**Background**

A rental firm hires out spraying equipment to farms and wants an agricultural spraying drone: a battery-powered multirotor that carries liquid crop treatment and sprays it from low height. Customers change weekly. Units are packed up, driven over tracks, refilled in the field and rinsed, often by people who have flown them only a few times.

**Goals**

- Carry 15 L (15 kg) of liquid in a tank that one person can lift out and exchange.
- Spray a full tank within 8 minutes, on one battery.
- Weigh no more than 24 kg with battery and empty tank.
- Keep thrust of at least 1.5 times the fully loaded weight, for gusts.
- Make ready for flight and for transport, and change tank and battery, by hand, without tools.
- Allow blades, arms and landing gear to be replaced with ordinary hand tools.

**Constraints**

- Ready for transport, with tank and battery in place: at most 850 mm long, 950 mm wide and 900 mm high.
- In flight: at most 2.8 m across the propeller tips.
- At least 150 mm free height under the tank and its fittings, for stubble.
- Use the firm's existing battery: 44.4 V, 16 Ah, 230 x 163 x 90 mm, 4.8 kg, with its lead at one small end.
- Outdoor use at 5 to 40 °C, protected to IPX4, with spray drift and daily rinsing.
- Volume: 300 a year.
- The maker builds light agricultural machines in small batches. It has no workshop for laying up fibre composites, and its fitters assemble by hand with simple jigs.

# The design

Heights are above the ground. Distances along an arm are from the aircraft's centre.

**What it has to lift**

1. **Loads are taken at 42 kg, not 39.** The brief allows 24 + 15 = 39 kg. My estimate with wiring and hoses is about 27 kg empty, so each rotor carries 42 x 9.81 / 4 = 103 N in hover. At the top speed of 4,200 rpm, against 2,900 rpm for hover at 39 kg, a rotor gives 95.6 N x (4,200 / 2,900)², about 200 N. That is the arm's load case.

2. **Four large rotors.** Six propellers of the same size, 100 mm apart, would just fit within 2.8 m, but add two drives and two hinges to an aircraft that is already heavy. Four 864 mm propellers on an 830 mm radius reach 2 x 830 + 864 = 2,524 mm. A 711 mm propeller would need about 864 / 711 = 1.2 times the hover power. The price is that a lost rotor means a lost aircraft. So the flight controller must keep it inside a mapped area clear of people, with a margin for its fall that has to be worked out.

**Getting 15 L in and out**

3. **The tank drops through the frame.** Hung under the frame's floor at 476 mm, its 341 mm body would end 135 mm above the ground, even without its outlet. Dropped through, it rests on its shoulders, and its lowest fitting is 200 mm up. The battery stands upright behind it, so either lifts out alone. Full, they nearly balance: 15 kg x 40 mm ahead against 4.8 kg x 115 mm behind. One turn button between them holds both down.

**Arms that must pass each other**

4. **Tilted fold axes.** Fixed arms would make the aircraft 1,174 + 90 = 1,264 mm wide over the motors. Folding them flat fails too: the joints on one side are 498 mm apart and each arm is 478 mm from joint to rotor, so the pods would meet the other arm. With fold axes leaning 23°, the front arms fold back and up and the rear arms forward and down. Nylon clips on the side rails hold them; the strain in their jaws, from daily snapping and rough tracks, has still to be worked out.

5. **A cone takes out the hinge's play.** The 6 mm pin has 0.08 mm of clearance over 20 mm of bushes, which alone would let the rotor move 0.08 / 20 x 478 = 1.9 mm. So a hand-turned M48 x 3 sleeve wedges a half-round tongue of the frame's hinge root onto the arm's socket, on a 1:8 cone. It can travel 3 mm further as the cones wear. Eight turns free it, and a stop screw keeps it captive.

6. **Arm tube: 40 x 1.5 mm, 7075-T6.** Where it leaves the socket, full thrust gives 200 N x 390 mm / 1,683 mm³ = 46 MPa, against a yield strength of about 500 MPa. At the rivet holes inside the socket it is at most three times 200 x 450 / 1,683, or 160 MPa. The hole for the wires lies beyond the rotor's axis, where the thrust causes hardly any bending.

**A frame around a large hole**

7. **Aluminium rails between two moulded tubs.** The tank's opening is 169 x 299 mm. Two 25 x 50 x 2 mm box rails carry the frame past it. Even a solid bar of glass-filled nylon in that size would be less than half as stiff. The tubs give bays, bosses and ribs in one piece each. A 2 mm deck closes the frame, and 12 mm lips stiffen its cross strips against buckling.

8. **The arms' bolts clamp only metal.** Two clamps 36 mm apart, each made of two yokes, hold each hinge root. At full thrust the outer one takes 200 x 543 / 36 = 3.0 kN. The yokes are therefore aluminium, and their screws pass the nylon in metal limiters.

**Power at the end of each arm**

9. **Direct drive.** Hover at 39 kg takes an estimated 4.8 kW. Per motor that is 1,200 W / 304 rad/s = 3.9 N m before losses, against 4 N m rated and 8 N m peak. At 42 kg it becomes 4.3 N m, and at top speed 8.3 N m, so the motor's losses are the only margin. A run at full load and 40 °C must show that the windings stay cool enough, or the motor needs a longer stator, which adds weight. In hover at 42 kg each driver draws about 30 A and is rated 40 A. The shaft runs in two 6001 bearings. The lower one takes the 200 N thrust, about a tenth of its static rating.

10. **The driver sits under its motor.** The closed aluminium pod is its heat sink, and the motor plugs in through three pins. Gaskets and an O-ring keep spray out.

11. **Folding blades in PPS with 40% glass.** They need no lay-up and take up hardly any water. At 4,200 rpm a blade of about 128 g, with its centre of mass some 190 mm from the axis, pulls 0.128 x 440² x 0.19 = 4.7 kN. The eye's net section is (38 - 14) x 6 = 144 mm², so the mean stress is 33 MPa. I expect about three times that at the hole's edge, against a strength near 195 MPa. Bending by thrust and fatigue aren't in this sum and must be added before the blades are released.

**Spraying and standing**

12. **One nozzle under each motor.** A boom as wide as the rotors' spacing would need folds of its own. Drop rods put the tips 317 mm below the blades. Two pumps feed the front and rear pairs separately. Four 015 tips at 3 bar give 4 x 0.6 = 2.4 L/min.

13. **Two bent tube skids.** Each is one 25 x 1.5 mm tube with two rubber feet. Two crossbars tie the pair together, and the front one carries the radars.

**How the pieces are made at 300 a year**

- Housings, clips and leg sockets: injection-moulded PA6-GF30. Walls have 0.6° of draft, and the housings part at the lower edge of their ribs.
- Tank: rotomoulded HDPE with 3 mm walls, since it is hollow. Two moulded tubes tie its broad faces together.
- Hinges and motor mounts: 6061-T6, turned or milled. Hinge roots and sockets start as extrusions that already have fork or lug. The same pieces serve all four corners.
- Deck, tray and brackets: laser-cut 5052 sheet, bent where needed.
- Covers: vacuum-formed ASA, tapered so that they leave the tool.
- Blades: moulded round an aluminium bush, four of each hand per aircraft.

**Bought parts and lines**

- Motor kits, bearings, pumps, flow meters, nozzles, hose fittings, radars, camera, satellite antenna and radio link.
- Arm wires run inside the tube and through the hinge's 32 mm bore, with slack for folding.
- Spray hoses hang under the arms in two clips each, with a loose bight at the hinge.

**Assembly**

1. Melt the inserts and press the limiters into the housings. Join housings, rails, hinge roots and deck.
2. Fit power board, tray and controller, then battery cradle, camera and pumps.
3. Fit landing gear and radars.
4. Build each motor, pod and arm on the bench, then pin the arm to its root.
5. Fit nozzles, hoses, seals, covers and propellers.
6. Drop in tank and battery, and fit the latch.

**Service**

- Four screws free a propeller, and one bolt a blade.
- An arm is exchanged whole, because its tube is bonded. Its lead gets its plugs only once it has been drawn into the nose, so the change also takes a soldering iron and a crimping tool. A rear arm is the slowest, as its lead runs along the rail.

**Check against the brief**

- 15 L: met, about 15.3 L below the tank's top wall.
- Tank sprayed in 8 minutes: met by calculation with all four nozzles, 15 / 2.4 = 6.3 minutes. One pair alone needs 12.5 minutes and would miss it, so the controller must run both pumps whichever way the aircraft flies.
- On one battery: to be tested. 0.71 kWh at about 5.4 kW lasts 7.9 minutes at full weight, and the load falls as the tank empties.
- 24 kg empty: missed, about 27 kg estimated. Frame, hinges, pods and wiring must lose 3 kg, and whatever the catches, arm plugs and any longer stator add; a weight list has to show where, and thinned pieces need their strength worked out again, and pods and wires their heat too.
- Thrust of 1.5 times the weight: 4 x 200 / (42 x 9.81) = 1.9 by calculation; to be tested.
- Tank lifted by one person: not shown. 15 kg and the tank's own weight must rise 460 mm by one 130 mm grip; a trial has to show whether it needs a second.
- Folding and exchange by hand: met, no tool is needed. The sleeves are only hand-tight, with an O-ring's drag against shaking loose, so they belong on the preflight check. A loose one lets thrust fold a front arm, so each sleeve needs a sprung catch that holds it tight and is released by hand. How it grips a sleeve that shuts further along as the cones wear has to be worked out.
- Repair with ordinary hand tools: met for blades and landing gear, missed for arms, whose plugs must be soldered and crimped. Each arm lead needs a plug connection at its hinge root, small enough for the 32 mm bore and sealed against spray and rinsing; its room and weight have to be worked out.
- Transport size: met, 732 x 845 x 779 mm against 850 x 950 x 900 mm.
- 2.8 m across the tips: met, 2,524 mm.
- 150 mm free height: met, 200 mm.
- Existing battery: met in size, with 1.5 mm of play all round; its lead must have a QS12 plug. The firm must still be asked about that plug, and whether the battery can give 120 A in hover and 320 A for seconds.
- IPX4, 5 to 40 °C, drift and rinsing: to be tested, above all the closed pods' heat at 40 °C.
- Deck buckling and blade strength: estimates, to be tested.

None of these changes is in the model that follows yet. All hold up its release: catches, clear area and the tests of motors, pods, blades and deck for safety; weight, arm plugs, clip jaws, the running of both pumps, the tank's lifting trial and the firm's answers on its battery for the brief.

design.py (build123d, millimetres) builds the pieces and their assembly, and ends with product, the parts list, where each made piece names the folder of its shop programs. Its other words: bodies: what moves as one, the first standing still; joins: how the copies of a body hold; joints: a tree, each at 0 in the pose drawn; after: joints that move first; holds_by: the pair that keeps a setting, or hand, or load; stops: copies that meet at the end of a range; followers: pushed along until they touch; springs: their two ends; order: each copy with the way it comes from, and how far; show: about six seconds of the product at work; comes_out: pulls right out; limbs: a latch, tab or flap that bends as part of its piece; carries: the load of its use; yearly: how many are made in a year; spec: the ratings, loads, sizes and flows of such a product; drives: what moves each axis; tools: tool points with their payload; balances: it walks, flies, swims or balances; harnesses: wires and cables with their ends, holds and runs, cut to length. Part 1 of 4:

FILE: design.py
"""Four-rotor crop sprayer with a 15 L drop-in tank. The nose points to -x, the aircraft's left side to -y."""

import math
from functools import cache

from build123d import *


DRAFT = 0.6  # moulded walls, degrees
M3_CLEAR, M4_CLEAR, M5_CLEAR = 3.4, 4.5, 5.5
M3_INSERT, M4_INSERT = (4, 5), (5, 8)  # hole and length of the brass inserts
M4_WASHER, M5_WASHER = (4.3, 9, 0.8), (5.3, 10, 1)  # ISO 7089
BOARD_HOLE, DRAIN_D = 3.2, 4
M3_DEEP = 8  # blind threads
SIDES = (-1, 1)

# Arms: heading, and the roll about the arm toward which it folds. The front pair folds back and up, the rear pair forward and down.
ARM_Z, ROTOR_R, JOINT_R = 510, 830, 352
FOLD_LEAN, FOLD_ANGLE = 23, 136
ARM_NAMES = ("front left", "front right", "rear left", "rear right")
ARM_HEADINGS = (225, 135, 315, 45)
ARM_ROLLS = (FOLD_LEAN, 180 - FOLD_LEAN, 180 + FOLD_LEAN, -FOLD_LEAN)
ARM_CORNERS = ((-1, -1), (-1, 1), (1, -1), (1, 1))
ROTOR_HANDS = (-1, 1, 1, -1)  # 1: anticlockwise from above
ROTOR_HEADINGS = (180, 117, 45, 55)
TUBE_D, TUBE_WALL, TUBE_SEAT, TUBE_PAST = 40, 1.5, 12, 39  # wall and ends
TUBE_LENGTH = ROTOR_R - JOINT_R - TUBE_SEAT + TUBE_PAST
HOSE_D, HOSE_DROP, HOSE_CLIP_R, HOSE_CLIP_W = 8, 34, (544, 666), 6

# Fold hinge: x along the arm from the joint face, y toward the pin, z along the pin
PIN_OFFSET, PIN_D, KNUCKLE_R, BUSH_D, BUSH_FLANGE = 35, 6, 8, 8, 1
LUG_W, FORK_W, FORK_STOCK_GAP, FORK_CUT_Y, FORK_CUT_R = 18, 38, 19, 26.5, 2.5
FORK_GAP = LUG_W + 2 * BUSH_FLANGE + 0.2
HINGE_STOCK_D, SOCKET_STOCK_D, HINGE_STOCK_BORE, WIRE_BORE = 53, 50, 30, 32
COLLAR, SHANK, TONGUE, TONGUE_D, BARREL_D, HEAD = 16, 55, 38, 51.6, 45, 12  # the tongue under the sleeve
LOCK_TAPER = 1 / 8  # of the diameter: the sleeve's cone wedges the tongue onto the socket's barrel
LAND, LAND_D, LOCK_THREAD, LOCK_PITCH, LOCK_THREAD_X, RELIEF_D = (39, 45), 48.2, 48, 3, (76, 88), 44  # M48 x 3
O_RING, O_RING_X, O_RING_SEAT = (44, 2), (40.5, 43.2), 45  # its drag keeps the sleeve from shaking loose
SLEEVE_D, SLEEVE_X, SLEEVE_TURNS, TAKE_UP = 57, (15, 89), 8, 3  # the shut sleeve can go this much further as the cones wear
STOP_SCREW_X = LOCK_THREAD_X[0] - SLEEVE_TURNS * LOCK_PITCH - 2  # runs in the relief and keeps the open sleeve on its thread
RIVET_X, RIVET_D, RIVET_HOLE, RIVET_HEAD = 28, 3.2, 3.3, 6  # two rivets clock the bonded tube in its socket

# Centre frame
FRAME_Z, FLOOR_Z, FLOOR, DECK_Z, DECK_T, WALL, RIB = 476, 488, 2.8, 538, 2, 4, 1.8  # floor, walls and ribs
DECK_TOP = DECK_Z + DECK_T
RAIL_W, RAIL_H, RAIL_WALL, RAIL_Y, RAIL_END = 25, 50, 2, 187.5, 166
RAIL_BOLT_X, RAIL_SPACER = (139, 157), (6, 10, RAIL_H - RAIL_WALL)
BAY_X, BAY_Y, SIDE_Y, EAR_R, EAR_W = 126, 146, 205, JOINT_R - COLLAR, 38
NOSE_PLAN, TAIL_PLAN = ((330, BAY_Y), (339, 137), (360, 48)), ((334, BAY_Y), (344, 136), (350, 50))
YOKE_R, YOKE_T, YOKE_W, YOKE_H, YOKE_PINCH, YOKE_BOLT = (287, 323), 10, 62, DECK_Z - ARM_Z, 1, 25  # two clamps hold each hinge root
CLOCK_HOLE, CLOCK_X = 5.2, YOKE_R[0] - JOINT_R  # a screw through the inner clamp clocks the root
PAN_R, PAN_Z = 281, ARM_Z - YOKE_H  # the sunk floor of an ear, on which the clamps stand
LIMITER, BOLT_BOSS_D, LUG_BOSS_D = (M5_CLEAR, 8), 12, 10.5  # metal tubes carry the screws' load through the housings
RAIL_PEG, RAIL_PEG_X = (5, 3), sum(RAIL_BOLT_X) / 2
CHANNEL_Y = 153  # the wires pass from bay to bay between this and the rail
WIRE_SEAL_T, WIRE_SEAL_X, WIRE_SEAL_SQUEEZE = 6, BAY_X + WALL / 2, 1.5
SEAL_WAYS = {"arm": (166, 531.5, 10.5), "main": (163, 503, 14.5), "radio": (168, 503, 2.8), "video": (160, 499, 2.6)}  # y, z and diameter
DECK_TIE, HOSE_TIE, HOSE_TIE_X = (146, 166), (180, 195), (20, -55)
CHANNEL_TIES = ((-25, 527), (-70, 527), (20, 503), (-55, 503))  # x and z on each rail
TIE_MOUNT, TIE_MOUNT_HOLE = (19, 4.5), 5
GRID, FRONT_RIB_X, REAR_RIB_X = 35, 145, 80  # ribs under the floors
TIE_PLATE_T = 6
POST_Z = 496  # top of the bosses in the bays
GROMMET_AT, GROMMET_HOLE = [(-302.5, s * 87.5) for s in SIDES], 24
GROMMET_WAYS = ((5, 0, 5.5), (-4, 4.5, 4), (-4, -4.5, 4))  # x, y and diameter
GASKET_T, GASKET_W, COVER_Z = 3, 8, DECK_TOP + 2
NOSE_GAP_X, NOSE_GAP_Y, TAIL_GAP_X, TAIL_GAP_Y = -BAY_X - 14, BAY_Y - 8, (194, 328), 128  # the deck is open under both covers
DECK_LIP, LIP_RELIEF = 12, 10  # the arms press the deck's cross strips lengthwise, and a lip folded down into each gap keeps them from buckling
DECK_LIPS = ((NOSE_GAP_X, -1, NOSE_GAP_Y), (TAIL_GAP_X[0], 1, TAIL_GAP_Y))  # the strip's edge, the lip's way along x, half the gap's width

# Arm clips
CLIP_X, CLIP_T, CLIP_FOOT, CLIP_BOLTS, CLIP_WALL = 98, 24, (50, 44, 3.2), (36, 24), 3.8
CLIP_JAW, CLIP_LIP, CLIP_LIP_W, RIVET_NUT_D, RIVET_NUT_HEAD = 14, 4.6, 5, 6, 0.8
CLIP_Y = RAIL_Y + RAIL_W / 2 + RIVET_NUT_HEAD

# Covers: each facet by three points of the right half
COVER_WALL, COVER_R, SKIRT_X, SKIRT_Y, SKIRT_Z, CREST_Z, TAIL_TOP = 2, 8, -214, 157, 481, 641.1, 598
NOSE_RIM_Z, RIM_RAMP_X = SKIRT_Z + 10, (-338, -322)  # the rim climbs from the skirts to the nose
BROW = ((-363, 0, 569), (-363, 50, 569), (-255, 0, CREST_Z))
COVER_BACK = ((-126, 0, SKIRT_Z), (-126, 50, SKIRT_Z), (-134, 0, CREST_Z))
NOSE_FACE = ((-368, 0, SKIRT_Z), (-368, 50, SKIRT_Z), (-363, 0, 569))
FRONT_FACETS = (NOSE_FACE, BROW, COVER_BACK,
                ((-368, 52, SKIRT_Z), (-346, 148, SKIRT_Z), (-363, 52, 569)),
                ((-346, 156, SKIRT_Z), (-126, 156, SKIRT_Z), (-126, 150, 580)),
                ((-364, 52, 558), (-342, 148, 544), (-290, 85, 600)),
                ((-342, 152, 548), (-126, 150, 580), (-126, 112, 622)),
                ((-300, 0, 606), (-126, 0, 606), (-126, 100, 606)))
CREST_FACETS = (((-312, 0, 590), (-312, 40, 590), (-256, 0, CREST_Z)),
                ((-134, 0, 590), (-134, 40, 590), (-137, 0, CREST_Z)),
                ((-300, 72, 590), (-134, 96, 590), (-134, 64, CREST_Z)),
                ((-250, 0, CREST_Z), (-134, 0, CREST_Z), (-134, 50, CREST_Z)))
REAR_FACETS = (((180, 0, COVER_Z), (180, 50, COVER_Z), (184, 0, TAIL_TOP)),
               ((347, 0, COVER_Z), (347, 50, COVER_Z), (344, 0, TAIL_TOP)),
               ((347, 50, COVER_Z), (341, 140, COVER_Z), (344, 50, TAIL_TOP)),
               ((180, 143, COVER_Z), (341, 143, COVER_Z), (180, 140, TAIL_TOP)),
               ((180, 140, 592), (341, 140, 592), (180, 112, TAIL_TOP)),
               ((344, 0, 587), (344, 50, 587), (296, 0, TAIL_TOP)),
               ((180, 0, TAIL_TOP), (300, 0, TAIL_TOP), (180, 50, TAIL_TOP)))
PANEL_W, PANEL_H, PANEL_T, PANEL_R, PANEL_TAPE = 90, 70, 1.5, 12, 1
SEAL_WASHER = (3, 8, 1)
CREST_SCREWS = [(x, s * 28) for x in (-152, -238) for s in SIDES]
TAIL_SCREWS = [(x, s * 70) for x in (220, 290) for s in SIDES]

# Tank, about its own middle plane
TANK_X, TANK_WALL, TANK_R, TANK_PLAY = -40, 3, 12, 2.5
TANK_BEAD_Z, TANK_TIES, TANK_TIE_D = 505, [(s * 45, 422) for s in SIDES], 26  # two moulded tubes tie the broad faces together
TANK_L, TANK_W, SHOULDER_W, TANK_Z, TANK_TOP, TANK_BEVEL = 164, 294, 378, 267, 608, 24
HANDLE_Z, HANDLE_T, HANDLE_Y, GRIP_HOLE, GRIP_AT = 676, 40, (-110, 112, 156), (130, 30), (18, 627)
NECK_AT, NECK_LEAN, NECK_D, NECK_BORE, NECK_PITCH = (0, -167, 649), 38, 118, 88, 8
NECK_THREAD, NECK_THREAD_Z, THREAD_PLAY, CAP_GROOVE, CAP_RELIEF = 2.5, -18, 0.6, 4.5, (-1, -10)
CAP_BORE = NECK_D + 2 * THREAD_PLAY
CAP_D, CAP_H, CAP_WALL, CAP_RIBS = 128, 28, 3, 24
SEAL_T, CAP_LIFT, STRAINER_SEAT, STRAINER_RIM = 3, 2, 96, 1.5  # the shut cap squeezes its foam seal by a third
OUTLET_D, OUTLET_Z, OUTLET_BORE, OUTLET_BOSS, OUTLET_CAP_H = 42, 240, 24, 10, 22
ELBOW_THREAD, ELBOW_Z, ELBOW_REACH, ELBOW_STEM = 16, 210, 62, 7
ELBOW_TOP = OUTLET_Z - OUTLET_BOSS - ELBOW_Z
TANK_SEAM, DRAIN_BOSS, DRAIN_BOSS_Y = (2.4, 0.7), (24, 14), -120  # the mould's parting bead, wide and high; a blind boss under the floor
TANK_FOOT_D, TANK_FOOT_H, TANK_FEET = 32, 46, (94, 204)

# Battery and its latch
BATTERY, BATTERY_X, BATTERY_Z, BATTERY_PLAY = (90, 163, 230), 115, 353.5, 1.5
BATTERY_TOP = BATTERY_Z + BATTERY[2]
WELL_X = 46
GUIDE_AT, GUIDE_T, GUIDE_REACH, GUIDE_TOP, GUIDE_FLARE = (20, 50), 3, 8, DECK_TOP + 10, 30  # ramps that lead the battery into its well
CRADLE_W, CRADLE_FLANGE_Y, SHEET_T, BEND_R, PAD_T = 86, 115, 2, 2, 3
CRADLE_SCREWS = [(BATTERY_X + a * GRID, s * 3 * GRID) for a in SIDES for s in SIDES]
LATCH_X, LATCH_Z, LATCH = 57, BATTERY_TOP + BATTERY_PLAY, (52, 14, 10)
LATCH_POST, SPINDLE_D, SPINDLE_L, STUD_L = 10, 8, LATCH[2] + 0.2, 10
FLUTE_D, FLUTE_R, BALL_D, DETENT_BORE = 4, 4.9, 5, 5.1  # two sprung balls click into four flutes of the spindle
DETENT_SPRING, DETENT_FREE, DETENT_SCREW_X = (0.8, 4.8, 7), 14.5, 19  # wire, outside and coils
SOCKET_AT, SOCKET = (80, -163), (46, 22)  # QS12 anti-spark socket
SOCKET_EAR = SOCKET[0] / 2 + 6
SOCKET_SCREWS = [(SOCKET_AT[0] + s * SOCKET_EAR, SOCKET_AT[1]) for s in SIDES]

# Landing gear: the skid's corners as (x, height)
LEG_D, LEG_WALL, LEG_BEND, LEG_LEAN, TRACK = 25, 1.5, 50, 11.5, 520
FOOT_D, FOOT_BORE, FOOT_L, FOOT_X = 36, 24.4, 66, 267
LEG_TOP_Z = FRAME_Z - TIE_PLATE_T
SKID_CORNERS = ((219, LEG_TOP_Z), (372, FOOT_D / 2), (200, FOOT_D / 2), (146, 142))
LEG_GAP, LEG_SOCKET_L, LEG_SOCKET_D, LEG_BOLT_AT, LEG_FLANGE, LEG_SCREWS = 8, 48, 32, 34, (42, 56, 4), (22, 44)
BAR_D, BAR_WALL, BAR_Z, BAR_GAP, BAR_END_D, BAR_END_L = 16, 1.5, 287, 15.5, 22, 44

# Motor pod: x outward from the rotor's axis, z up from the arm's axis
CLAMP_L, CLAMP_D, CLAMP_SLIT, CLAMP_LUG, CLAMP_BOTTOM, CLAMP_FLANGE_Z = 92, 47, 2, 18, -32, (17, 23)
KEY_SCREWS = [(a * 8, s) for a in SIDES for s in SIDES]  # x and side, in the middle band: they key the pod to its tube
CLAMP_BORE, CLAMP_STOCK_BORE = TUBE_D + 0.05, TUBE_D - 0.9
CLAMP_SCREW_X, CLAMP_SCREW_Z, BAND_GAP_X, BAND_GAP, BAND_GAP_TOP = (-36, 0, 36), -26, 24, 5, 12
POD_X, POD_W, POD_FLOOR_Z, POD_TOP, POD_WALL, POD_ROOF, HOOD_X, HOOD_TOP = (-84, 46), 64, 26, 46, 2.5, 3, -49, 53
MOTOR_SCREWS = [(a * 16, s * 27.5) for a in SIDES for s in SIDES]
POD_SCREWS = [(-78, s * 26) for s in SIDES]
POD_GASKET_T, POD_GASKET_IN, POD_REBATE = 1.5, 1.5, (1.2, 1.2)  # width and depth; wall and bosses land on the floor
SPIGOT_RING, SPIGOT_GROOVE = (36, 1.5), (2, 1.2)
POD_HOLE_X, POD_HOLE_D = 20, 24  # way of the wires from the tube to the controller
CABLE_BUSH_X, CABLE_BUSH_T, BUNDLE_D = -30, 6, 9.5
PHASE_AT, PHASE_HOLE = [(-25, y) for y in (-14, 0, 14)], 6
BULLET_D, BULLET_SOCKET, BULLET_TAIL, BULLET_SLEEVE = 4, (5.2, 9), 3, 12  # the motor plugs into its driver
ESC_X, ESC_W, ESC_Z, BOARD_T, THERMAL_PAD_T = (-79, 40), 54, 28, 1.6, 2.5
ESC_PADS = (13, 22, 29)  # throttle, supply and lamp wires
SUPPLY_AT, SUPPLY_HOLE = [(ESC_PADS[1], s * 3.6) for s in SIDES], 3.5
ESC_SCREWS, TIP_ROOM = [(x, s * 22.5) for x in (-58, 34) for s in SIDES], 4
LENS_D, LENS_H, LENS_FLANGE, LENS_SKIRT, LENS_TAB, LAMP_D = 42, 20, 2.5, 3, 40, 35
LENS_SCREWS = [(s * 18.5, 18) for s in SIDES]
ROD_D, ROD_WALL, ROD_Z, ROD_FLANGE_D, ROD_SPIGOT, ROD_SCREWS = 16, 1.5, (-96, -36), 36, 16, (25, 10)
NOZZLE_INLET_Z, NOZZLE_INLET_RISE, NOZZLE_INLET_L, VALVE_Z, NOZZLE_END, TIP_Z = -108, 25, 30, -165, -198, -212

# Motor: an 80 x 20 stator, and a 12 mm shaft in two 6001 bearings
MOTOR_D, BASE_D, BASE_TOP, SPIGOT_D, STATOR_BORE, STATOR_D, STATOR_Z, SLOTS, POLES = 90, 76, 52, 34, 36, 80, (55, 75), 36, 42
BEARING, BEARING_Z = (12, 28, 8), (46, 69)
RING_Z, RING_BORE, BELL_TOP, BELL_ROOF, FAN_BORE, FINS, FIN_GAP = (53, 78), 86, 86, 2.5, 68, 18, 6
HUB_Z, HUB_D, HUB_W, HUB_T, HUB_GAP, HUB_BLOCK, HUB_SCREWS = 97, 32, 28, 4, 9, 27, (17, 17)
SHAFT_HEAD, SHAFT_THREAD = (16, 3), 11
BELL_BORE, BELL_NOSE, FAN_Z = 81, 16, 78.5

# Propeller, 34 x 11 inches. Blade rows: distance from the pivot, chord, thickness, rise
PROP_D, PROP_PITCH, PIVOT_R, PIVOT_D, ROOT_W, ROOT_T = 864, 280, 34, 6, 38, 6
PIVOT_SLEEVE = (PIVOT_D + 0.1, 10, HUB_GAP - 0.2)  # short of the gap, so that the nut sets the washers' friction
ROOT_BUSH = (PIVOT_SLEEVE[1] + 0.1, 14, ROOT_T)  # moulded into the blade's eye
BLADE_Z = HUB_Z + HUB_T + HUB_GAP / 2
BLADE_NECK, BLADE_CAMBER, BLADE_LEAD, BLADE_EDGE, BLADE_FOLD = 16, 0.04, 0.38, 0.9, 95
BLADE_ROWS = ((38, 42, 6, 0), (62, 61, 6, 0), (90, 72, 6, 0), (130, 70, 6, 2), (180, 64, 5.8, 5), (240, 55, 5.2, 8), (300, 46, 4.2, 12),
              (350, 37, 3.2, 15), (380, 29, 2.4, 17), (PROP_D / 2 - PIVOT_R, 16, 1.6, 18))

# Under the nose
PUMP_X, PUMP_Z, PUMP_PORT, PUMP_FOOT_Y = -215, 438, 40, 18
PUMP_SCREWS = [(a * GRID, PUMP_FOOT_Y + s * GRID) for a in SIDES for s in SIDES]
PUMP_Y = [s * 2 * GRID + PUMP_FOOT_Y for s in SIDES]  # both lie the same way round, with their inlets toward the tank
PUMP_PAD_T, PUMP_SPACER = 3.5, (4.3, 8, PAD_T)  # the spacers end the pad's squeeze
METER_X, BRANCH_Z, BRANCH_PITCH, SUCTION_X, SUCTION_Z = -276, 392, 15, -156, 408
CAMERA_X, CAMERA_Z, CAMERA_W, CAMERA_SCREW_Y = -308, 440, 100, 16
CAMERA_BOSSES = [(-320, s * GRID) for s in SIDES]
RADAR, RADAR_Z, RADAR_STAND, RADAR_SCREWS = (26, 82, 76), 262, 8, (64, 20)
ALTIMETER, ALTIMETER_SCREWS, SHELF_Z, SHELF_L = (60, 64, 14), (30, 48), 238, 84
BAR_CLAMP, BAR_CLAMP_Y, BAR_CLAMP_SCREW = (13, 14, 36), 16, 13
BLEED_Y, BLEED_OFFSET = 154, -22

# Avionics
PDB_X, PDB, PDB_HOLES = -215, (120, 100), (108, 88)
PDB_TERMINALS, STUD_HOLE, LUG_T = ((16, -30), (40, -30)), 5.3, 2
LUG_SPACER = (STUD_HOLE, 10, 3)  # lifts each battery lug clear of the board
PDB_MOTOR_PLUGS = [(x, s * 38) for x in (-32, -6) for s in SIDES]
PDB_PUMP_PLUGS = [(-50, s * 24) for s in SIDES]
FC_PORT_X = ((-19, -6, 5, 18), (-23, -4, 5, 18, -13.5))
TRAY_POST, TRAY_X, TRAY_W = 75, (-300, -144), 160
TRAY_TIES = [(x, s * 71) for x in (-245, -210) for s in SIDES]
TRAY_Z = POST_Z + BOARD_T + TRAY_POST
TRAY_TOP = TRAY_Z + 1.5
CREST_POST = 65
FC_X, FC_CASE, FC_BOARD, FC_HOLES, FC_WALL, FC_SEAT, FC_PORT, TAPE_T = -195, (70, 78, 14.6), (64, 72), (56, 36), 2, 5, 58, 2
FC_CORNER, FC_HOLLOW = 3.2, (49, 72, 9)
FC_Z, LID_T = TRAY_TOP + TAPE_T, 1.5
GNSS_X, GNSS_D, GNSS_H = -272, 50, 14
CAN_X, CAN_HUB = -328, (40, 104, 16)
RECEIVER_X, RECEIVER = 255, (46, 60, 14)


# Features that many pieces share

UP = (Align.CENTER, Align.CENTER, Align.MIN)
CUT = Mode.SUBTRACT


def sin(angle):
    return math.sin(math.radians(angle))


def cos(angle):
    return math.cos(math.radians(angle))


def tan(angle):
    return math.tan(math.radians(angle))


def corners(pitch, x=0, y=0):
    """The four places of a rectangular hole pattern."""
    return [(x + a * pitch[0] / 2, y + s * pitch[1] / 2) for a in SIDES for s in SIDES]


def outline(points, radius=0, plane=Plane.XY):
    """A polygon, with its corners rounded if a radius is given."""
    points = list(points)
    turn = sum(a[0] * b[1] - a[1] * b[0] for a, b in zip(points, points[1:] + points[:1]))
    with BuildSketch(plane) as sketch:
        Polygon(*(points if turn > 0 else points[::-1]), align=None)
        if radius:
            fillet(sketch.vertices(), radius)
    return sketch.sketch


def both_sides(half):
    return [*half, *[(x, -y) for x, y in reversed(half)]]


def oblong(x0, x1, width, radius=0):
    return outline(both_sides([(x0, width / 2), (x1, width / 2)]), radius)


def turned(profile, axis=Axis.Z, mode=Mode.ADD):
    """Revolves a profile of (diameter, place along the axis)."""
    along = axis.direction
    across = Vector(0, 1, 0) if abs(along.X) > 0.5 else Vector(1, 0, 0)
    revolve(outline([(d / 2, h) for d, h in profile], plane=Plane(axis.position, across, across.cross(along))), axis, mode=mode)


def rod(start, way, d, length, mode=Mode.ADD):
    """A round bar, or a hole, from a point along a direction."""
    with Locations(Plane(start, z_dir=way)):
        Cylinder(d / 2, length, align=UP, mode=mode)


def holes(places, d, z0, z1):
    with Locations(*[(x, y, min(z0, z1)) for x, y in places]):
        Cylinder(d / 2, abs(z1 - z0), align=UP, mode=CUT)


def bosses(places, d, root, tip, mode=Mode.ADD):
    """Drafted pins of diameter d at their tips."""
    with Locations(*[Plane((x, y, root), z_dir=(0, 0, tip - root)) for x, y in places]):
        Cone(d / 2 + abs(tip - root) * tan(DRAFT), d / 2, abs(tip - root), align=UP, mode=mode)


def block(x, y, z, radius=0, mode=Mode.ADD):
    """A box between two values on each axis, with rounded upright edges."""
    extrude(outline([(x[0], y[0]), (x[1], y[0]), (x[1], y[1]), (x[0], y[1])], radius, Plane.XY.offset(min(z))), abs(z[1] - z[0]), mode=mode)


def span(size, middle=0):
    return middle - size / 2, middle + size / 2


def drafted(sketch, root, tip, angle=DRAFT):
    """A prism of the sketch that narrows from the height root to the height tip."""
    prism = Solid.extrude(sketch.face().moved(Pos(0, 0, root)), (0, 0, tip - root))
    return prism.draft([f for f in prism.faces() if abs(f.normal_at().Z) < 0.5], Plane((0, 0, root), z_dir=(0, 0, tip - root)), angle)


def rib(a, b, root, tip, thickness=RIB):
    """A drafted rib from a to b, of that thickness at its tip."""
    run = Vector(*b) - Vector(*a)
    foot, top = thickness / 2 + abs(tip - root) * tan(DRAFT), thickness / 2
    section = outline([(-foot, root), (foot, root), (top, tip), (-top, tip)], plane=Plane(Vector(*a), Vector(0, 0, 1).cross(run), run))
    return Solid.extrude(section.face(), run)


def faceted(facets, inside, radius, wall=0):
    """The body within the facets and their mirror images, with rounded edges; with a wall, the room inside it."""
    core = Solid.make_box(900, 900, 900, Plane(Vector(inside) - Vector(450, 450, 450)))
    for facet in facets:
        for side in SIDES:
            a, b, c = (Vector(x, side * y, z) for x, y, z in facet)
            normal = (b - a).cross(c - a).normalized()
            normal *= math.copysign(1, normal.dot(a - Vector(inside)))
            if side > 0 or abs(normal.Y) > 1e-6:
                core = core.split(Plane(a - normal * radius, z_dir=normal), Keep.BOTTOM)
    return core.offset_3d([], radius - wall, kind=Kind.ARC)


def level(z):
    return (0, 0, z), (1, 0, z), (0, 1, z)


def bent_strip(points, width):
    """Sheet, bent along a middle line in XZ and centred on y."""
    with BuildPart() as strip:
        with BuildSketch(Plane.XZ):
            with BuildLine():
                middle = FilletPolyline(*points, radius=BEND_R + SHEET_T / 2)
            trace(middle, line_width=SHEET_T)
        extrude(amount=width / 2, both=True)
    return strip.part


# Places that follow from the sizes

def on_ear(radial, across=0):
    """A point on the diagonal of the +x, +y corner; across is toward the rail's side."""
    return (radial - across) * cos(45), (radial + across) * sin(45)


def mirrored(points, end):
    """Points of the +x, +y corner, at both corners of the nose (-1) or the tail (1)."""
    return [(end * x, s * y) for s in SIDES for x, y in points]


def skid_point(x, z):
    return Vector(x, TRACK / 2 - (z - FOOT_D / 2) * tan(LEG_LEAN), z)


def at_corner(point, corner):
    return Vector(point.X * corner[0], point.Y * corner[1], point.Z)


def facing(at, way):
    return Plane(at, z_dir=way).location


def leg_frame(corner, upright=False):
    """At the top of a leg, with x the way that it leans; z runs up the leg, or straight up."""
    down = at_corner(LEG_WAY, corner)
    z_dir = Vector(0, 0, 1) if upright else -down
    return Plane(at_corner(LEG_TOP, corner), Vector(0, 0, 1).cross(down).cross(z_dir), z_dir).location


FRAME_BOLTS = [on_ear(r, s * YOKE_BOLT) for r in YOKE_R for s in SIDES] + [(x, RAIL_Y) for x in RAIL_BOLT_X]
YOKE_SCREWS = [on_ear(r) for r in YOKE_R]
PAN_DRAIN = on_ear(sum(YOKE_R) / 2, 6)
EAR_PLAN = [(SIDE_Y - EAR_W / cos(45), SIDE_Y), on_ear(EAR_R, EAR_W), on_ear(EAR_R, -EAR_W), (BAY_Y + EAR_W / cos(45), BAY_Y)]
WELL = (BATTERY[0] + 2 * BATTERY_PLAY, BATTERY[1] + 2 * BATTERY_PLAY)
LEG_TOP = skid_point(*SKID_CORNERS[0])
LEG_WAY = (skid_point(*SKID_CORNERS[1]) - LEG_TOP).normalized()
BAR_AT = LEG_TOP + LEG_WAY * ((BAR_Z - LEG_TOP_Z) / LEG_WAY.Z)
BAR_SKEW = 90 - LEG_WAY.get_angle(Vector(0, 1, 0))
BAR_LENGTH = 2 * (BAR_AT.Y - BAR_GAP)
LEG_PLATE_HOLES = [tuple((leg_frame((1, 1), True) * Pos(x, y)).position)[:2] for x, y in corners(LEG_SCREWS)]
SHELF_X = -BAR_AT.X - BAR_CLAMP[0]
ALTIMETER_X = SHELF_X + SHELF_L - ALTIMETER[0] / 2
ARMS = [Pos(0, 0, ARM_Z) * Rot(0, 0, heading) for heading in ARM_HEADINGS]
HINGES = [arm * Pos(JOINT_R, 0, 0) * Rot(roll, 0, 0) for arm, roll in zip(ARMS, ARM_ROLLS)]
PODS = [arm * Pos(ROTOR_R, 0, 0) for arm in ARMS]
FOLDED = HINGES[1] * Pos(0, PIN_OFFSET) * Rot(0, 0, FOLD_ANGLE) * Pos(0, -PIN_OFFSET)
FOLDED_WAY = FOLDED.x_axis.direction
HOOK_AT = FOLDED.position + FOLDED_WAY * ((CLIP_X - FOLDED.position.X) / FOLDED_WAY.X)
HOOK = (HOOK_AT.Y - CLIP_Y, HOOK_AT.Z - ARM_Z)  # where the folded tube crosses its clip
HOOK_OPENS = math.degrees(math.atan2(-FOLDED.y_axis.direction.Z, -FOLDED.y_axis.direction.Y))


# Centre frame

def pans(end, more=0):
    """The plan of the two sunk ears, drawn out past their walls."""
    plan = [on_ear(r, s * (EAR_W + 5)) for r, s in ((PAN_R - more, -1), (EAR_R + 5, -1), (EAR_R + 5, 1), (PAN_R - more, 1))]
    return [outline([(end * x, side * y) for x, y in plan]) for side in SIDES]


def housing(end, plan, rib_x, posts, lugs, bolts=()):
    """A tub with ribs under its floor and a drained pan for the clamps in each ear; posts take M3 inserts from above, lugs M4 inserts from below."""
    outer = outline([(end * x, y) for x, y in both_sides(plan)], 6)
    inner = offset(outer, -WALL, mode=Mode.PRIVATE)
    under, bolts = FLOOR_Z - FLOOR, [*mirrored(FRAME_BOLTS + YOKE_SCREWS, end), *bolts]
    both = lambda a, b: [((end * a[0], s * a[1]), (end * b[0], s * b[1])) for s in SIDES]
    edge_y = BAY_Y - WALL / 2
    lines = [((end * x, -edge_y), (end * x, edge_y)) for x in range(rib_x, 330, GRID)]
    lines += [((0, k * GRID), (end * 400, k * GRID)) for k in range(-3, 4)]
    lines += both((BAY_X, edge_y), (EAR_PLAN[-1][0] + WALL, edge_y)) + both((BAY_X, RAIL_Y), (RAIL_Y, RAIL_Y)) + both((RAIL_Y, RAIL_Y), on_ear(EAR_R)) + both((RAIL_Y, RAIL_Y), (RAIL_Y, edge_y))
    lines += [line for r in YOKE_R for line in both(on_ear(r, -EAR_W), on_ear(r, EAR_W))]
    with BuildPart() as cells:
        add(drafted(inner, FRAME_Z, under))
        add([rib(a, b, under + 1, FRAME_Z - 1) for a, b in lines], mode=CUT)
        add([drafted(pan, under + 1, PAN_Z - FLOOR) for pan in pans(end, FLOOR)], mode=CUT)
        bosses(bolts, BOLT_BOSS_D, under + 1, FRAME_Z - 1, CUT)
        bosses(lugs, LUG_BOSS_D, under + 1, FRAME_Z - 1, CUT)
    with BuildPart() as floor:
        block(span(900), span(900), (PAN_Z, FLOOR_Z))
        add([drafted(pan, PAN_Z, FLOOR_Z, -DRAFT) for pan in pans(end)], mode=CUT)
    with BuildPart() as bay:
        add(drafted(inner, PAN_Z, DECK_Z, -DRAFT))
        add(floor.part, mode=CUT)
        bosses(posts, 9, FLOOR_Z - 1, POST_Z, CUT)
    with BuildPart() as tub:
        add(drafted(outer, FRAME_Z, DECK_Z))
        add([cells.part, bay.part], mode=CUT)
        for side in SIDES:
            # notch for the root's shank, open upward
            way, radius = Vector(end, side, 0).normalized(), TUBE_D / 2 + 0.3
            with BuildSketch(Plane(way * YOKE_R[1] + Vector(0, 0, ARM_Z), Vector(0, 0, 1).cross(way), way)):
                Circle(radius)
                touch = (radius * cos(3), -radius * sin(3))
                add(outline([touch, (touch[0] + 40 * tan(3), touch[1] + 40), (-touch[0] - 40 * tan(3), touch[1] + 40), (-touch[0], touch[1])]))
            extrude(amount=EAR_R - YOKE_R[1] + 1, mode=CUT)
            # notch for the rail and the wires beside it
            out_y, lean = RAIL_Y + RAIL_W / 2 + 0.2, RAIL_H * tan(DRAFT)
            notch = [(CHANNEL_Y, FLOOR_Z), (out_y, FLOOR_Z), (out_y + lean, DECK_Z), (CHANNEL_Y - lean, DECK_Z)]
            extrude(outline([(side * y, z) for y, z in notch], plane=Plane.YZ.offset(end * (BAY_X + 3))), 4, both=True, mode=CUT)
        for x, y in mirrored([(RAIL_PEG_X, RAIL_Y)], end):
            rod((x, y, FLOOR_Z), (0, 0, 1), *RAIL_PEG)
        holes(bolts, LIMITER[1], FRAME_Z, FLOOR_Z)
        holes(mirrored([PAN_DRAIN, (rib_x + 2.5 * GRID, 3.5 * GRID)], end), DRAIN_D, FRAME_Z, FLOOR_Z)
        holes(posts, M3_INSERT[0], POST_Z, FLOOR_Z)
        holes(lugs, M4_INSERT[0], FRAME_Z, under)
    return tub.part


PUMP_LUGS = [(PUMP_X - x, middle - y) for middle in PUMP_Y for x, y in PUMP_SCREWS]
FRONT_PLAN = [(BAY_X, SIDE_Y), *EAR_PLAN, *NOSE_PLAN]
REAR_PLAN = [(WELL_X, BAY_Y), (BAY_X, BAY_Y), (BAY_X, SIDE_Y), *EAR_PLAN, *TAIL_PLAN]


def make_front_housing():
    tub = housing(-1, FRONT_PLAN, FRONT_RIB_X, corners(PDB_HOLES, PDB_X), PUMP_LUGS + CAMERA_BOSSES)
    with BuildPart() as part:
        add(tub)
        holes(GROMMET_AT, GROMMET_HOLE, FRAME_Z, FLOOR_Z)
    return part.part


def guide_plans(more=0):
    """Two ribs on each side of the battery's well."""
    ribs = [oblong(*span(WELL[0] + 2 * (GUIDE_REACH + more)), GUIDE_T + 2 * more), Rot(0, 0, 90) * oblong(*span(WELL[1] + 2 * (GUIDE_REACH + more)), GUIDE_T + 2 * more)]
    return [place * plan for s in SIDES for place, plan in zip((Pos(BATTERY_X, s * GUIDE_AT[1]), Pos(BATTERY_X + s * GUIDE_AT[0], 0)), ribs)]


def make_rear_housing():
    tub = housing(1, REAR_PLAN, REAR_RIB_X, TAIL_SCREWS, CRADLE_SCREWS, [(LATCH_X, 0)])
    well = lambda more, radius: oblong(*span(WELL[0] + 2 * more, BATTERY_X), WELL[1] + 2 * more, radius)
    lean = (DECK_TOP - FRAME_Z) * tan(DRAFT)
    with BuildPart() as part:
        add(tub)
        # the well that guides the battery, and the ramps that lead into it
        add([drafted(well(WALL, 8), FLOOR_Z - 1, DECK_Z), drafted(well(WALL, 8), FLOOR_Z - 1, FRAME_Z)])
        add([drafted(plan, GUIDE_TOP, FLOOR_Z - 1, -DRAFT) for plan in guide_plans()])
        add([drafted(well(0, 4), FRAME_Z, DECK_TOP, -DRAFT), drafted(well(lean, 4), DECK_TOP, GUIDE_TOP, -GUIDE_FLARE)], mode=CUT)
    return part.part


def make_root_yoke():
    """Half of a clamp round a hinge root's shank: x along the arm, z from its axis"""
    with BuildPart() as part:
        block(span(YOKE_T), span(YOKE_W), (YOKE_PINCH / 2, YOKE_H))
        rod((-YOKE_T, 0, 0), (1, 0, 0), TUBE_D, 2 * YOKE_T, CUT)
        holes([(0, s * YOKE_BOLT) for s in SIDES], M5_CLEAR, 0, YOKE_H)
        holes([(0, 0)], 5, 0, YOKE_H)
    return part.part


def make_wire_seal(*ways):
    """Foam that closes a housing's notch beside the rail; its slits let it onto the laid wires. x is the distance from the middle plane, y the height"""
    inside, rail = CHANNEL_Y - WIRE_SEAL_SQUEEZE - 0.5, RAIL_Y - RAIL_W / 2 + WIRE_SEAL_SQUEEZE
    with BuildPart() as part:
        block((inside, rail), (FLOOR_Z - WIRE_SEAL_SQUEEZE, DECK_Z + WIRE_SEAL_SQUEEZE), span(WIRE_SEAL_T))
        for y, z, d in (SEAL_WAYS[name] for name in ways):
            holes([(y, z)], d, *span(WIRE_SEAL_T))
            block((y, rail), span(0.5, z), span(WIRE_SEAL_T), mode=CUT)
    return part.part


def make_main_lead_seal():
    return make_wire_seal("arm", "main")


def make_arm_lead_seal():
    return make_wire_seal("arm")


def make_signal_lead_seal():
    return make_wire_seal("arm", "radio", "video")


CLIP_HOLES = [hole for end in SIDES for hole in corners(CLIP_BOLTS, end * CLIP_X, ARM_Z - FLOOR_Z - RAIL_H / 2)]
MOUNT_HOLES = [(end * x, z - FLOOR_Z - RAIL_H / 2) for end in SIDES for x, z in CHANNEL_TIES]  # one rail serves both sides


def make_side_rail():
    with BuildPart() as part:
        with BuildSketch(Plane.YZ):
            RectangleRounded(RAIL_W, RAIL_H, 1)
            Rectangle(RAIL_W - 2 * RAIL_WALL, RAIL_H - 2 * RAIL_WALL, mode=CUT)
        extrude(amount=RAIL_END, both=True)
        holes([(end * x, 0) for end in SIDES for x in RAIL_BOLT_X], M5_CLEAR, -RAIL_H, 0)
        holes([(end * x, 0) for end in SIDES for x in RAIL_BOLT_X], RAIL_SPACER[1] + 0.3, 0, RAIL_H)
        holes([(end * RAIL_PEG_X, 0) for end in SIDES], RAIL_PEG[0] + 0.1, -RAIL_H, 0)
        for x, z in CLIP_HOLES:
            rod((x, 0, z), (0, 1, 0), RIVET_NUT_D, RAIL_W, CUT)
        for x, z in MOUNT_HOLES:
            rod((x, 0, z), (0, -1, 0), TIE_MOUNT_HOLE, RAIL_W, CUT)
    return part.part


def make_rail_spacer():
    """Drops in through the rail's top, so that a frame screw clamps solid metal"""
    return make_ring(*RAIL_SPACER)


def make_deck():
    """Closes the ears and the wire channels, and ties the housings to the rails."""
    rail_side = RAIL_Y + RAIL_W / 2
    front = [(NOSE_GAP_X, NOSE_GAP_Y), (-EAR_PLAN[-1][0] + 8, NOSE_GAP_Y), *[(-x, y) for x, y in EAR_PLAN[2::-1]], (-BAY_X, SIDE_Y), (-BAY_X + 2, rail_side)]
    rear = [(BAY_X - 2, rail_side), (BAY_X, SIDE_Y), *EAR_PLAN, *TAIL_PLAN]
    with BuildPart() as part:
        with BuildSketch():
            add(outline(both_sides(front + rear), 3))
            add(oblong(*span(TANK_L + 2 * TANK_PLAY, TANK_X), TANK_W + 2 * TANK_PLAY, 20), mode=CUT)
            add([oblong(*span(WELL[0] + 2, BATTERY_X), WELL[1] + 2, 4), *guide_plans(1)], mode=CUT)
            add(oblong(*span(LATCH_POST + 0.2, LATCH_X), LATCH_POST + 0.2), mode=CUT)
            add(oblong(*TAIL_GAP_X, 2 * TAIL_GAP_Y, 12), mode=CUT)
            # each lip's root lies between two round-ended reliefs
            for x, way, y in DECK_LIPS:
                add(oblong(x, x + way * LIP_RELIEF / 2, 2 * y))
                with Locations([(x + way * LIP_RELIEF, s * (y - LIP_RELIEF / 2)) for s in SIDES]):
                    SlotOverall(2 * LIP_RELIEF, LIP_RELIEF, mode=CUT)
            with Locations(SOCKET_AT):
                RectangleRounded(SOCKET[0] + 0.4, SOCKET[1] + 0.4, 3, mode=CUT)
            # slots for cable ties
            with Locations(*mirrored([DECK_TIE], 1)), GridLocations(0, 8, 1, 2):
                SlotOverall(7, 3, mode=CUT)
        extrude(amount=DECK_T)
        for x, way, y in DECK_LIPS:
            fold = x + way * (LIP_RELIEF / 2 + BEND_R + DECK_T / 2)
            add(bent_strip([(x, DECK_T / 2), (fold, DECK_T / 2), (fold, DECK_T - DECK_LIP)], 2 * (y - LIP_RELIEF)))
        holes([place for end in SIDES for place in mirrored(FRAME_BOLTS + YOKE_SCREWS, end)], M5_CLEAR, 0, DECK_T)
        holes(SOCKET_SCREWS, M3_CLEAR, 0, DECK_T)
    return part.part


def make_tie_plate():
    """Under each corner: takes the bolts of clamps and rail, and carries the leg"""
    rim = [(BAY_X + 3, RAIL_Y - 10), (BAY_X + 3, RAIL_Y + 10), (152, RAIL_Y + 14), on_ear(EAR_R - 2, EAR_W - 3), on_ear(EAR_R - 2, 3 - EAR_W), (250, 150), (218, 133), (188, 168)]
    with BuildPart() as part:
        extrude(outline(rim, 6), TIE_PLATE_T)
        holes([on_ear(sum(YOKE_R) / 2)], 20, 0, TIE_PLATE_T)
        holes(YOKE_SCREWS, M5_CLEAR, 0, TIE_PLATE_T)
        holes(FRAME_BOLTS, 5, 0, TIE_PLATE_T)
        holes(LEG_PLATE_HOLES, 4, 0, TIE_PLATE_T)
    return part.part


def tube_reach(angle):
    """How far the folded tube, which crosses its clip at a slant, reaches from the hook's middle."""
    slant = abs(FOLDED_WAY.Y * cos(angle) + FOLDED_WAY.Z * sin(angle)) / FOLDED_WAY.X
    return CLIP_T / 2 * slant + TUBE_D / 2 * math.hypot(1, slant)


HOOK_FRAME = Pos(*HOOK) * Rot(0, 0, HOOK_OPENS)
HOOK_DEEP, HOOK_HALF = tube_reach(HOOK_OPENS), tube_reach(HOOK_OPENS + 90) + 0.2
JAW_ROOT = (HOOK[0] - HOOK_DEEP - CLIP_WALL, HOOK[1] + 2)


def make_arm_clip():
    """Holds a folded arm behind the round lip of its springy jaw: x outward from the rail, y from the arms' plane toward the hook."""
    half, (foot_w, foot_h, foot_t) = CLIP_T / 2, CLIP_FOOT
    mouth = lambda more: HOOK_FRAME * oblong(-HOOK_DEEP - more, 80, 2 * (HOOK_HALF + more), TUBE_D / 2 - 1 + more)
    stem = outline([(-1, -foot_h / 2 + 2), (10, -foot_h / 2 + 2), (HOOK[0] + 6, HOOK[1] - HOOK_HALF), (HOOK[0] - HOOK_DEEP, HOOK[1]), (HOOK[0] - 42, HOOK[1] - 38), (-1, foot_h / 2 - 5)])
    with BuildSketch() as side:
        add(mouth(CLIP_WALL))
        add(HOOK_FRAME * oblong(CLIP_JAW, 90, 90), mode=CUT)
        add(stem)
        add(mouth(0), mode=CUT)
        with Locations(HOOK_FRAME * Pos(CLIP_JAW, -HOOK_HALF - CLIP_WALL + 0.9)):
            Circle(CLIP_WALL - 1)
        with Locations(HOOK_FRAME * Pos(CLIP_JAW, HOOK_HALF + (CLIP_WALL - 0.2 - CLIP_LIP) / 2)):
            SlotOverall(CLIP_WALL - 0.2 + CLIP_LIP, CLIP_LIP_W, rotation=90)
    with BuildSketch() as pocket:
        add(stem)
        offset(amount=-CLIP_WALL + 1)
        add([mouth(CLIP_WALL), oblong(0, foot_t, 4 * foot_h)], mode=CUT)
    with BuildPart() as part:
        for s in SIDES:
            add(drafted(side.sketch, 0, s * half))
            add(drafted(pocket.sketch, s * half, s * 1.5), mode=CUT)
            add(drafted(oblong(-2, foot_t + foot_w / 2 * tan(DRAFT), foot_h), 0, s * foot_w / 2))
        block((-3, 0), span(2 * foot_h), span(2 * foot_w), mode=CUT)
        for z, y in corners(CLIP_BOLTS):
            rod((0, y, z), (1, 0, 0), M4_CLEAR, foot_t + 1, CUT)
    return part.part


# Covers

@cache
def front_cover_form(wall=0):
    body = faceted((*FRONT_FACETS, level(SKIRT_Z - 20)), (-240, 0, 540), COVER_R, wall)
    return body.fuse(faceted((*CREST_FACETS, level(592)), (-200, 0, 620), COVER_R, wall))


def deck_step(wall=0):
    """Where the cover's rim climbs from its skirt onto the deck."""
    low = SKIRT_Z - 20
    with BuildPart() as step:
        extrude(outline([(SKIRT_X - 5 - wall, low), (SKIRT_X - wall, COVER_Z + wall), (-BAY_X + 6, COVER_Z + wall), (-BAY_X + 11, low)], 3 + wall, Plane.XZ), BAY_Y + 20, both=True)
    return step.part


def make_front_cover():
    with BuildPart() as part:
        add([front_cover_form(), deck_step(COVER_WALL)])
        add([front_cover_form(COVER_WALL), deck_step()], mode=CUT)
        block((-400, -BAY_X), span(2 * SKIRT_Y), (SKIRT_Z, CREST_Z + 1), mode=Mode.INTERSECT)
        extrude(outline([(-400, SKIRT_Z), (-400, NOSE_RIM_Z), (RIM_RAMP_X[0], NOSE_RIM_Z), (RIM_RAMP_X[1], SKIRT_Z)], plane=Plane.XZ), SKIRT_Y + 1, both=True, mode=CUT)
        holes(CREST_SCREWS, M3_CLEAR, CREST_Z - 5, CREST_Z)
    return part.part


def rear_cover_form(wall=0):
    return faceted((*REAR_FACETS, level(COVER_Z - 20)), (260, 0, 560), COVER_R, wall)


def make_rear_cover():
    with BuildPart() as part:
        add(rear_cover_form())
        add(rear_cover_form(COVER_WALL), mode=CUT)
        split(bisect_by=Plane.XY.offset(COVER_Z))
        holes(TAIL_SCREWS, M3_CLEAR, TAIL_TOP - 5, TAIL_TOP)
    return part.part


def make_nose_panel(thickness=PANEL_T):
    with BuildPart() as part:
        with BuildSketch() as sketch:
            Rectangle(PANEL_W, PANEL_H, align=(Align.CENTER, Align.MIN))
            fillet(sketch.vertices().group_by(Axis.Y)[-1], PANEL_R)
        extrude(amount=thickness)
    return part.part


def make_panel_tape():
    """Foam, adhesive on both sides"""
    return make_nose_panel(PANEL_TAPE)


def make_front_gasket():
    """Foam under the cover's rim"""
    back, side, front = -BAY_X, 155, -200
    with BuildPart() as part:
        extrude(outline(both_sides([(back, side), (front, side), (front, side - GASKET_W), (back - GASKET_W, side - GASKET_W)]), 3), GASKET_T)
    return part.part


def make_rear_gasket():
    """Foam under the cover's rim"""
    rim = outline(both_sides([(177, BAY_Y), *TAIL_PLAN]), GASKET_W + 2)
    with BuildPart() as part:
        with BuildSketch():
            add(rim)
            offset(amount=-GASKET_W, mode=CUT)
        extrude(amount=GASKET_T)
    return part.part


# Fold hinge and arm

FORK_FIN = (FORK_W - FORK_STOCK_GAP) / 2


def root_section():
    """The extruded profile that a hinge root is cut from: a ring with the two fins of the fork."""
    with BuildSketch() as section:
        Circle(HINGE_STOCK_D / 2)
        with GridLocations(0, FORK_W - FORK_FIN, 1, 2):
            Rectangle(PIN_OFFSET + KNUCKLE_R, FORK_FIN, align=(Align.MIN, Align.CENTER))
        Circle(HINGE_STOCK_BORE / 2, mode=CUT)
    return section.sketch


def cone_d(x):
    """The diameter of the tongue, and of the shut sleeve's bore."""
    return TONGUE_D - (x - HEAD) * LOCK_TAPER


ROOT_SHANK = [(TUBE_D - 2, -COLLAR - SHANK), (TUBE_D, -COLLAR - SHANK + 1), (TUBE_D, -COLLAR)]
ROOT_TONGUE = [(cone_d(TONGUE) - 1, TONGUE), (cone_d(TONGUE - 0.5), TONGUE - 0.5), (TONGUE_D, HEAD), (TONGUE_D, KNUCKLE_R)]
ROOT_MOUTH = [(WIRE_BORE + 3, -COLLAR - SHANK), (WIRE_BORE, -COLLAR - SHANK + 1.5)]
ROOT_BORE = [(BARREL_D + 0.1, TONGUE), (BARREL_D + 0.1, 0), (WIRE_BORE + 4, 0), (WIRE_BORE, -2)]
UPRIGHTS = [Vector(0, a * sin(FOLD_LEAN), s * cos(FOLD_LEAN)) for a in SIDES for s in SIDES]  # straight up, for each corner's roll


def make_hinge_root():
    with BuildPart() as part:
        extrude(Plane.YZ * root_section(), -COLLAR)
        turned([(0, -COLLAR - SHANK), *ROOT_SHANK, (HINGE_STOCK_D, -COLLAR), (HINGE_STOCK_D, KNUCKLE_R), *ROOT_TONGUE[::-1], (0, TONGUE)], Axis.X)
        turned([(0, TONGUE), *ROOT_BORE, *ROOT_MOUTH[::-1], (0, -COLLAR - SHANK)], Axis.X, CUT)
        block((0, TONGUE), (0, TONGUE_D), span(2 * TONGUE_D), mode=CUT)
        for s in SIDES:
            rod((0, PIN_OFFSET, s * FORK_W / 2), (0, 0, -s), 2 * KNUCKLE_R, FORK_FIN)
        # the fork's inner faces, milled to the lug and its bushes
        extrude(Plane.YZ.offset(-COLLAR) * oblong(FORK_CUT_Y, 2 * PIN_OFFSET, FORK_GAP, FORK_CUT_R), COLLAR + KNUCKLE_R, mode=CUT)
        holes([(0, PIN_OFFSET)], PIN_D, -FORK_W, FORK_W)
        for way in UPRIGHTS:
            rod((CLOCK_X, 0, 0), way, CLOCK_HOLE, TUBE_D, CUT)
    return part.part


def socket_section(d=BARREL_D):
    with BuildSketch() as section:
        Circle(d / 2)
        Rectangle(PIN_OFFSET + KNUCKLE_R, LUG_W, align=(Align.MIN, Align.CENTER))
        fillet([v for v in section.vertices() if 0 < v.X < d / 2], 7)
        Circle(HINGE_STOCK_BORE / 2, mode=CUT)
    return section.sketch


SOCKET_OUTSIDE = [(BARREL_D, HEAD), (BARREL_D, LAND[0]), (LAND_D, LAND[0]), (LAND_D, LAND[1]), (RELIEF_D, LAND[1]), (RELIEF_D, LOCK_THREAD_X[0]),
                  (LOCK_THREAD, LOCK_THREAD_X[0]), (LOCK_THREAD, LOCK_THREAD_X[1] - 2), (RELIEF_D, LOCK_THREAD_X[1])]
SOCKET_BORE = [(TUBE_D + 1.2, LOCK_THREAD_X[1]), (TUBE_D + 0.2, LOCK_THREAD_X[1] - 0.5), (TUBE_D + 0.2, TUBE_SEAT), (WIRE_BORE + 4, TUBE_SEAT), (WIRE_BORE, TUBE_SEAT - 2)]
SOCKET_MOUTH = 1.5  # chamfer where the wires bend out of the joint face
RIVET_SINK = (RIVET_HEAD + 0.4 - RIVET_HOLE) / 2

def make_arm_socket():
    with BuildPart() as part:
        extrude(Plane.YZ * socket_section(), HEAD)
        turned([(0, HEAD), *SOCKET_OUTSIDE, (0, LOCK_THREAD_X[1])], Axis.X)
        turned([(0, LOCK_THREAD_X[1]), *SOCKET_BORE, (WIRE_BORE, SOCKET_MOUTH), (WIRE_BORE + 2 * SOCKET_MOUTH, 0), (0, 0)], Axis.X, CUT)
        turned([(O_RING_SEAT, O_RING_X[0]), (SLEEVE_D, O_RING_X[0]), (SLEEVE_D, O_RING_X[1]), (O_RING_SEAT, O_RING_X[1])], Axis.X, CUT)
        with Locations((0, PIN_OFFSET)):
            Cylinder(KNUCKLE_R, LUG_W, rotation=(0, 0, 90))
        holes([(0, PIN_OFFSET)], BUSH_D, -LUG_W, LUG_W)
        for way in UPRIGHTS:
            turned([(0, 0), (RIVET_HOLE, 0), (RIVET_HOLE, BARREL_D / 2 - RIVET_SINK), (RIVET_HOLE + 2 * RIVET_SINK, BARREL_D / 2), (0, BARREL_D / 2)], Axis((RIVET_X, 0, 0), way), CUT)
    return part.part


SLEEVE_OUTSIDE = [(SLEEVE_D - 2, SLEEVE_X[0]), (SLEEVE_D, SLEEVE_X[0] + 1), (SLEEVE_D, SLEEVE_X[1] - 10), (LOCK_THREAD + 3, SLEEVE_X[1])]
SLEEVE_SEAT, SLEEVE_THREAD_X = LAND_D + 0.1, LAND[1] + TAKE_UP
SLEEVE_BORE = [(cone_d(SLEEVE_X[0]) + 1.4, SLEEVE_X[0]), (cone_d(SLEEVE_X[0] + 0.8), SLEEVE_X[0] + 0.8), (SLEEVE_SEAT, HEAD + (TONGUE_D - SLEEVE_SEAT) / LOCK_TAPER), (SLEEVE_SEAT, SLEEVE_THREAD_X)]


def make_lock_sleeve():
    """Screws along the socket until its cone clamps the root's tongue, which shuts the hinge without play. Its grip is knurled."""
    with BuildPart() as part:
        turned([*SLEEVE_OUTSIDE, (LOCK_THREAD, SLEEVE_X[1]), (LOCK_THREAD, SLEEVE_THREAD_X), *SLEEVE_BORE[::-1]], Axis.X)
        rod((STOP_SCREW_X, 0, 0), (0, 1, 0), 4, SLEEVE_D, CUT)
    return part.part


def make_tube_rivet():
    """Closed-end blind rivet as set; its head lies just under the barrel's face, at z = 0."""
    top, grip = -0.2, (TUBE_D - BARREL_D) / 2 - TUBE_WALL - 0.15
    with BuildPart() as part:
        turned([(0, top), (RIVET_HEAD, top), (RIVET_D, top - (RIVET_HEAD - RIVET_D) / 2), (RIVET_D, grip), (4.6, grip), (4.6, grip - 1), (3, grip - 2.5), (0, grip - 2.5)])
    return part.part


def make_o_ring(bore, cord):
    with BuildPart() as part:
        Torus((bore + cord) / 2, cord / 2)
    return part.part


def make_hinge_bush():
    with BuildPart() as part:
        turned([(PIN_D + 0.05, BUSH_FLANGE), (12, BUSH_FLANGE), (12, 0), (BUSH_D + 0.04, 0), (BUSH_D + 0.04, -8), (PIN_D + 0.05, -8)])
    return part.part


def make_hinge_pin():
    """Shoulder screw ISO 7379, 6 x 40, M5."""
    with BuildPart() as part:
        turned([(0, 4.5), (9, 4.5), (10, 4), (10, 0), (PIN_D - 0.03, 0), (PIN_D - 0.03, -40), (5, -40), (5, -49.5), (0, -49.5)])
        key_socket(3, 4.5, 2.5)
    return part.part


TUBE_RIVET_X = JOINT_R + RIVET_X - ROTOR_R


def make_arm_tube():
    with BuildPart() as part:
        with BuildSketch(Plane.YZ.offset(TUBE_PAST)):
            Circle(TUBE_D / 2)
            Circle(TUBE_D / 2 - TUBE_WALL, mode=CUT)
        extrude(amount=-TUBE_LENGTH)
        holes([(POD_HOLE_X, 0)], POD_HOLE_D, 0, TUBE_D)
        holes([(TUBE_RIVET_X, 0)], RIVET_HOLE, -TUBE_D, TUBE_D)
        for x, s in KEY_SCREWS:
            rod((x, 0, 0), (0, s, 0), M4_CLEAR, TUBE_D, CUT)
    return part.part


def make_cable_bush():
    """Grips the arm's wires in the tube, and keeps spray out of the pod"""
    return make_ring(BUNDLE_D, TUBE_D - 2 * TUBE_WALL + 1, CABLE_BUSH_T)


def make_hose_clip():
    with BuildPart() as part:
        with BuildSketch() as sketch:
            Circle(TUBE_D / 2 + 2)
            with Locations((0, -HOSE_DROP + 4)):
                SlotCenterToCenter(8, HOSE_D + 5, rotation=90)
            Circle(TUBE_D / 2 - 0.45, mode=CUT)
            with Locations((0, -HOSE_DROP)):
                Circle(HOSE_D / 2, mode=CUT)
        extrude(amount=HOSE_CLIP_W / 2, both=True)
    return part.part


# Motor pod

def clamp_section(bore=CLAMP_BORE):
    with BuildSketch() as section:
        Circle(CLAMP_D / 2)
        Rectangle(CLAMP_D, CLAMP_FLANGE_Z[1], align=(Align.CENTER, Align.MIN))
        Rectangle(CLAMP_LUG, -CLAMP_BOTTOM, align=(Align.CENTER, Align.MAX))
        with Locations((0, CLAMP_FLANGE_Z[0])):
            Rectangle(POD_W, CLAMP_FLANGE_Z[1] - CLAMP_FLANGE_Z[0], align=(Align.CENTER, Align.MIN))
        with Locations((0, CLAMP_FLANGE_Z[1])):
            Rectangle(POD_W, CLAMP_D, align=(Align.CENTER, Align.MIN), mode=CUT)
        Circle(bore / 2, mode=CUT)
    return section.sketch


def make_pod_clamp():
    with BuildPart() as part:
        extrude(Plane.YZ * clamp_section(), CLAMP_L / 2, both=True)
        block(span(CLAMP_L), span(CLAMP_SLIT), (CLAMP_BOTTOM, 0), mode=CUT)
        for end in SIDES:
            block(span(BAND_GAP, end * BAND_GAP_X), span(POD_W), (CLAMP_BOTTOM, BAND_GAP_TOP), mode=CUT)
        for x in CLAMP_SCREW_X:
            rod((x, 0, CLAMP_SCREW_Z), (0, 1, 0), M4_CLEAR, CLAMP_LUG / 2, CUT)
            rod((x, 0, CLAMP_SCREW_Z), (0, -1, 0), 4, CLAMP_LUG / 2, CUT)
        for x, s in KEY_SCREWS:
            rod((x, 0, 0), (0, s, 0), 4, CLAMP_D, CUT)
        for y, z in LENS_SCREWS:
            rod((CLAMP_L / 2, y, z), (-1, 0, 0), 3, M3_DEEP, CUT)
        holes(corners(ROD_SCREWS), 3, CLAMP_BOTTOM, CLAMP_BOTTOM + M3_DEEP)
        holes(MOTOR_SCREWS, M4_CLEAR, *CLAMP_FLANGE_Z)
        for x, y in ESC_SCREWS[2:]:  # room for the tips of the board's screws
            turned([(0, 0), (M4_CLEAR, 0), (M4_CLEAR, TIP_ROOM - M4_CLEAR / 2 / tan(59)), (0, TIP_ROOM)], Axis((x, y, CLAMP_FLANGE_Z[1]), (0, 0, -1)), CUT)
        holes([(POD_HOLE_X, 0)], POD_HOLE_D, BAND_GAP_TOP, CLAMP_FLANGE_Z[1])
    return part.part


def pod_plan(inset=0):
    with BuildSketch() as plan:
        add(oblong(POD_X[0] + inset, POD_X[1] - inset, POD_W - 2 * inset))
        fillet(plan.vertices(), 7 - inset)
    return plan.sketch


def make_pod_floor():
    """Carries the motor controller and spreads its heat"""
    t = POD_FLOOR_Z - CLAMP_FLANGE_Z[1]
    with BuildPart() as part:
        extrude(pod_plan(), t)
        holes(MOTOR_SCREWS, M4_CLEAR, 0, t)
        holes(POD_SCREWS, M3_CLEAR, 0, t)
        holes(ESC_SCREWS, 3, 0, t)
        holes([(POD_HOLE_X, 0)], POD_HOLE_D, 0, t)
    return part.part


def pod_room():
    """The hollow of the motor mount, with its bosses"""
    side, boss, front, back = POD_W / 2 - POD_WALL, 23, POD_X[1] - POD_WALL, POD_X[0] + POD_WALL
    waist = [(x + dx, y) for x in (16, -16) for dx, y in ((9, side), (4, boss), (-4, boss), (-9, side))]
    return outline(both_sides([(front, side), *waist, (back + 9, side), (back + 9, side - 9), (back, side - 9)]), 4.2)


def pod_rebate():
    return offset(pod_room(), POD_REBATE[0], mode=Mode.PRIVATE)
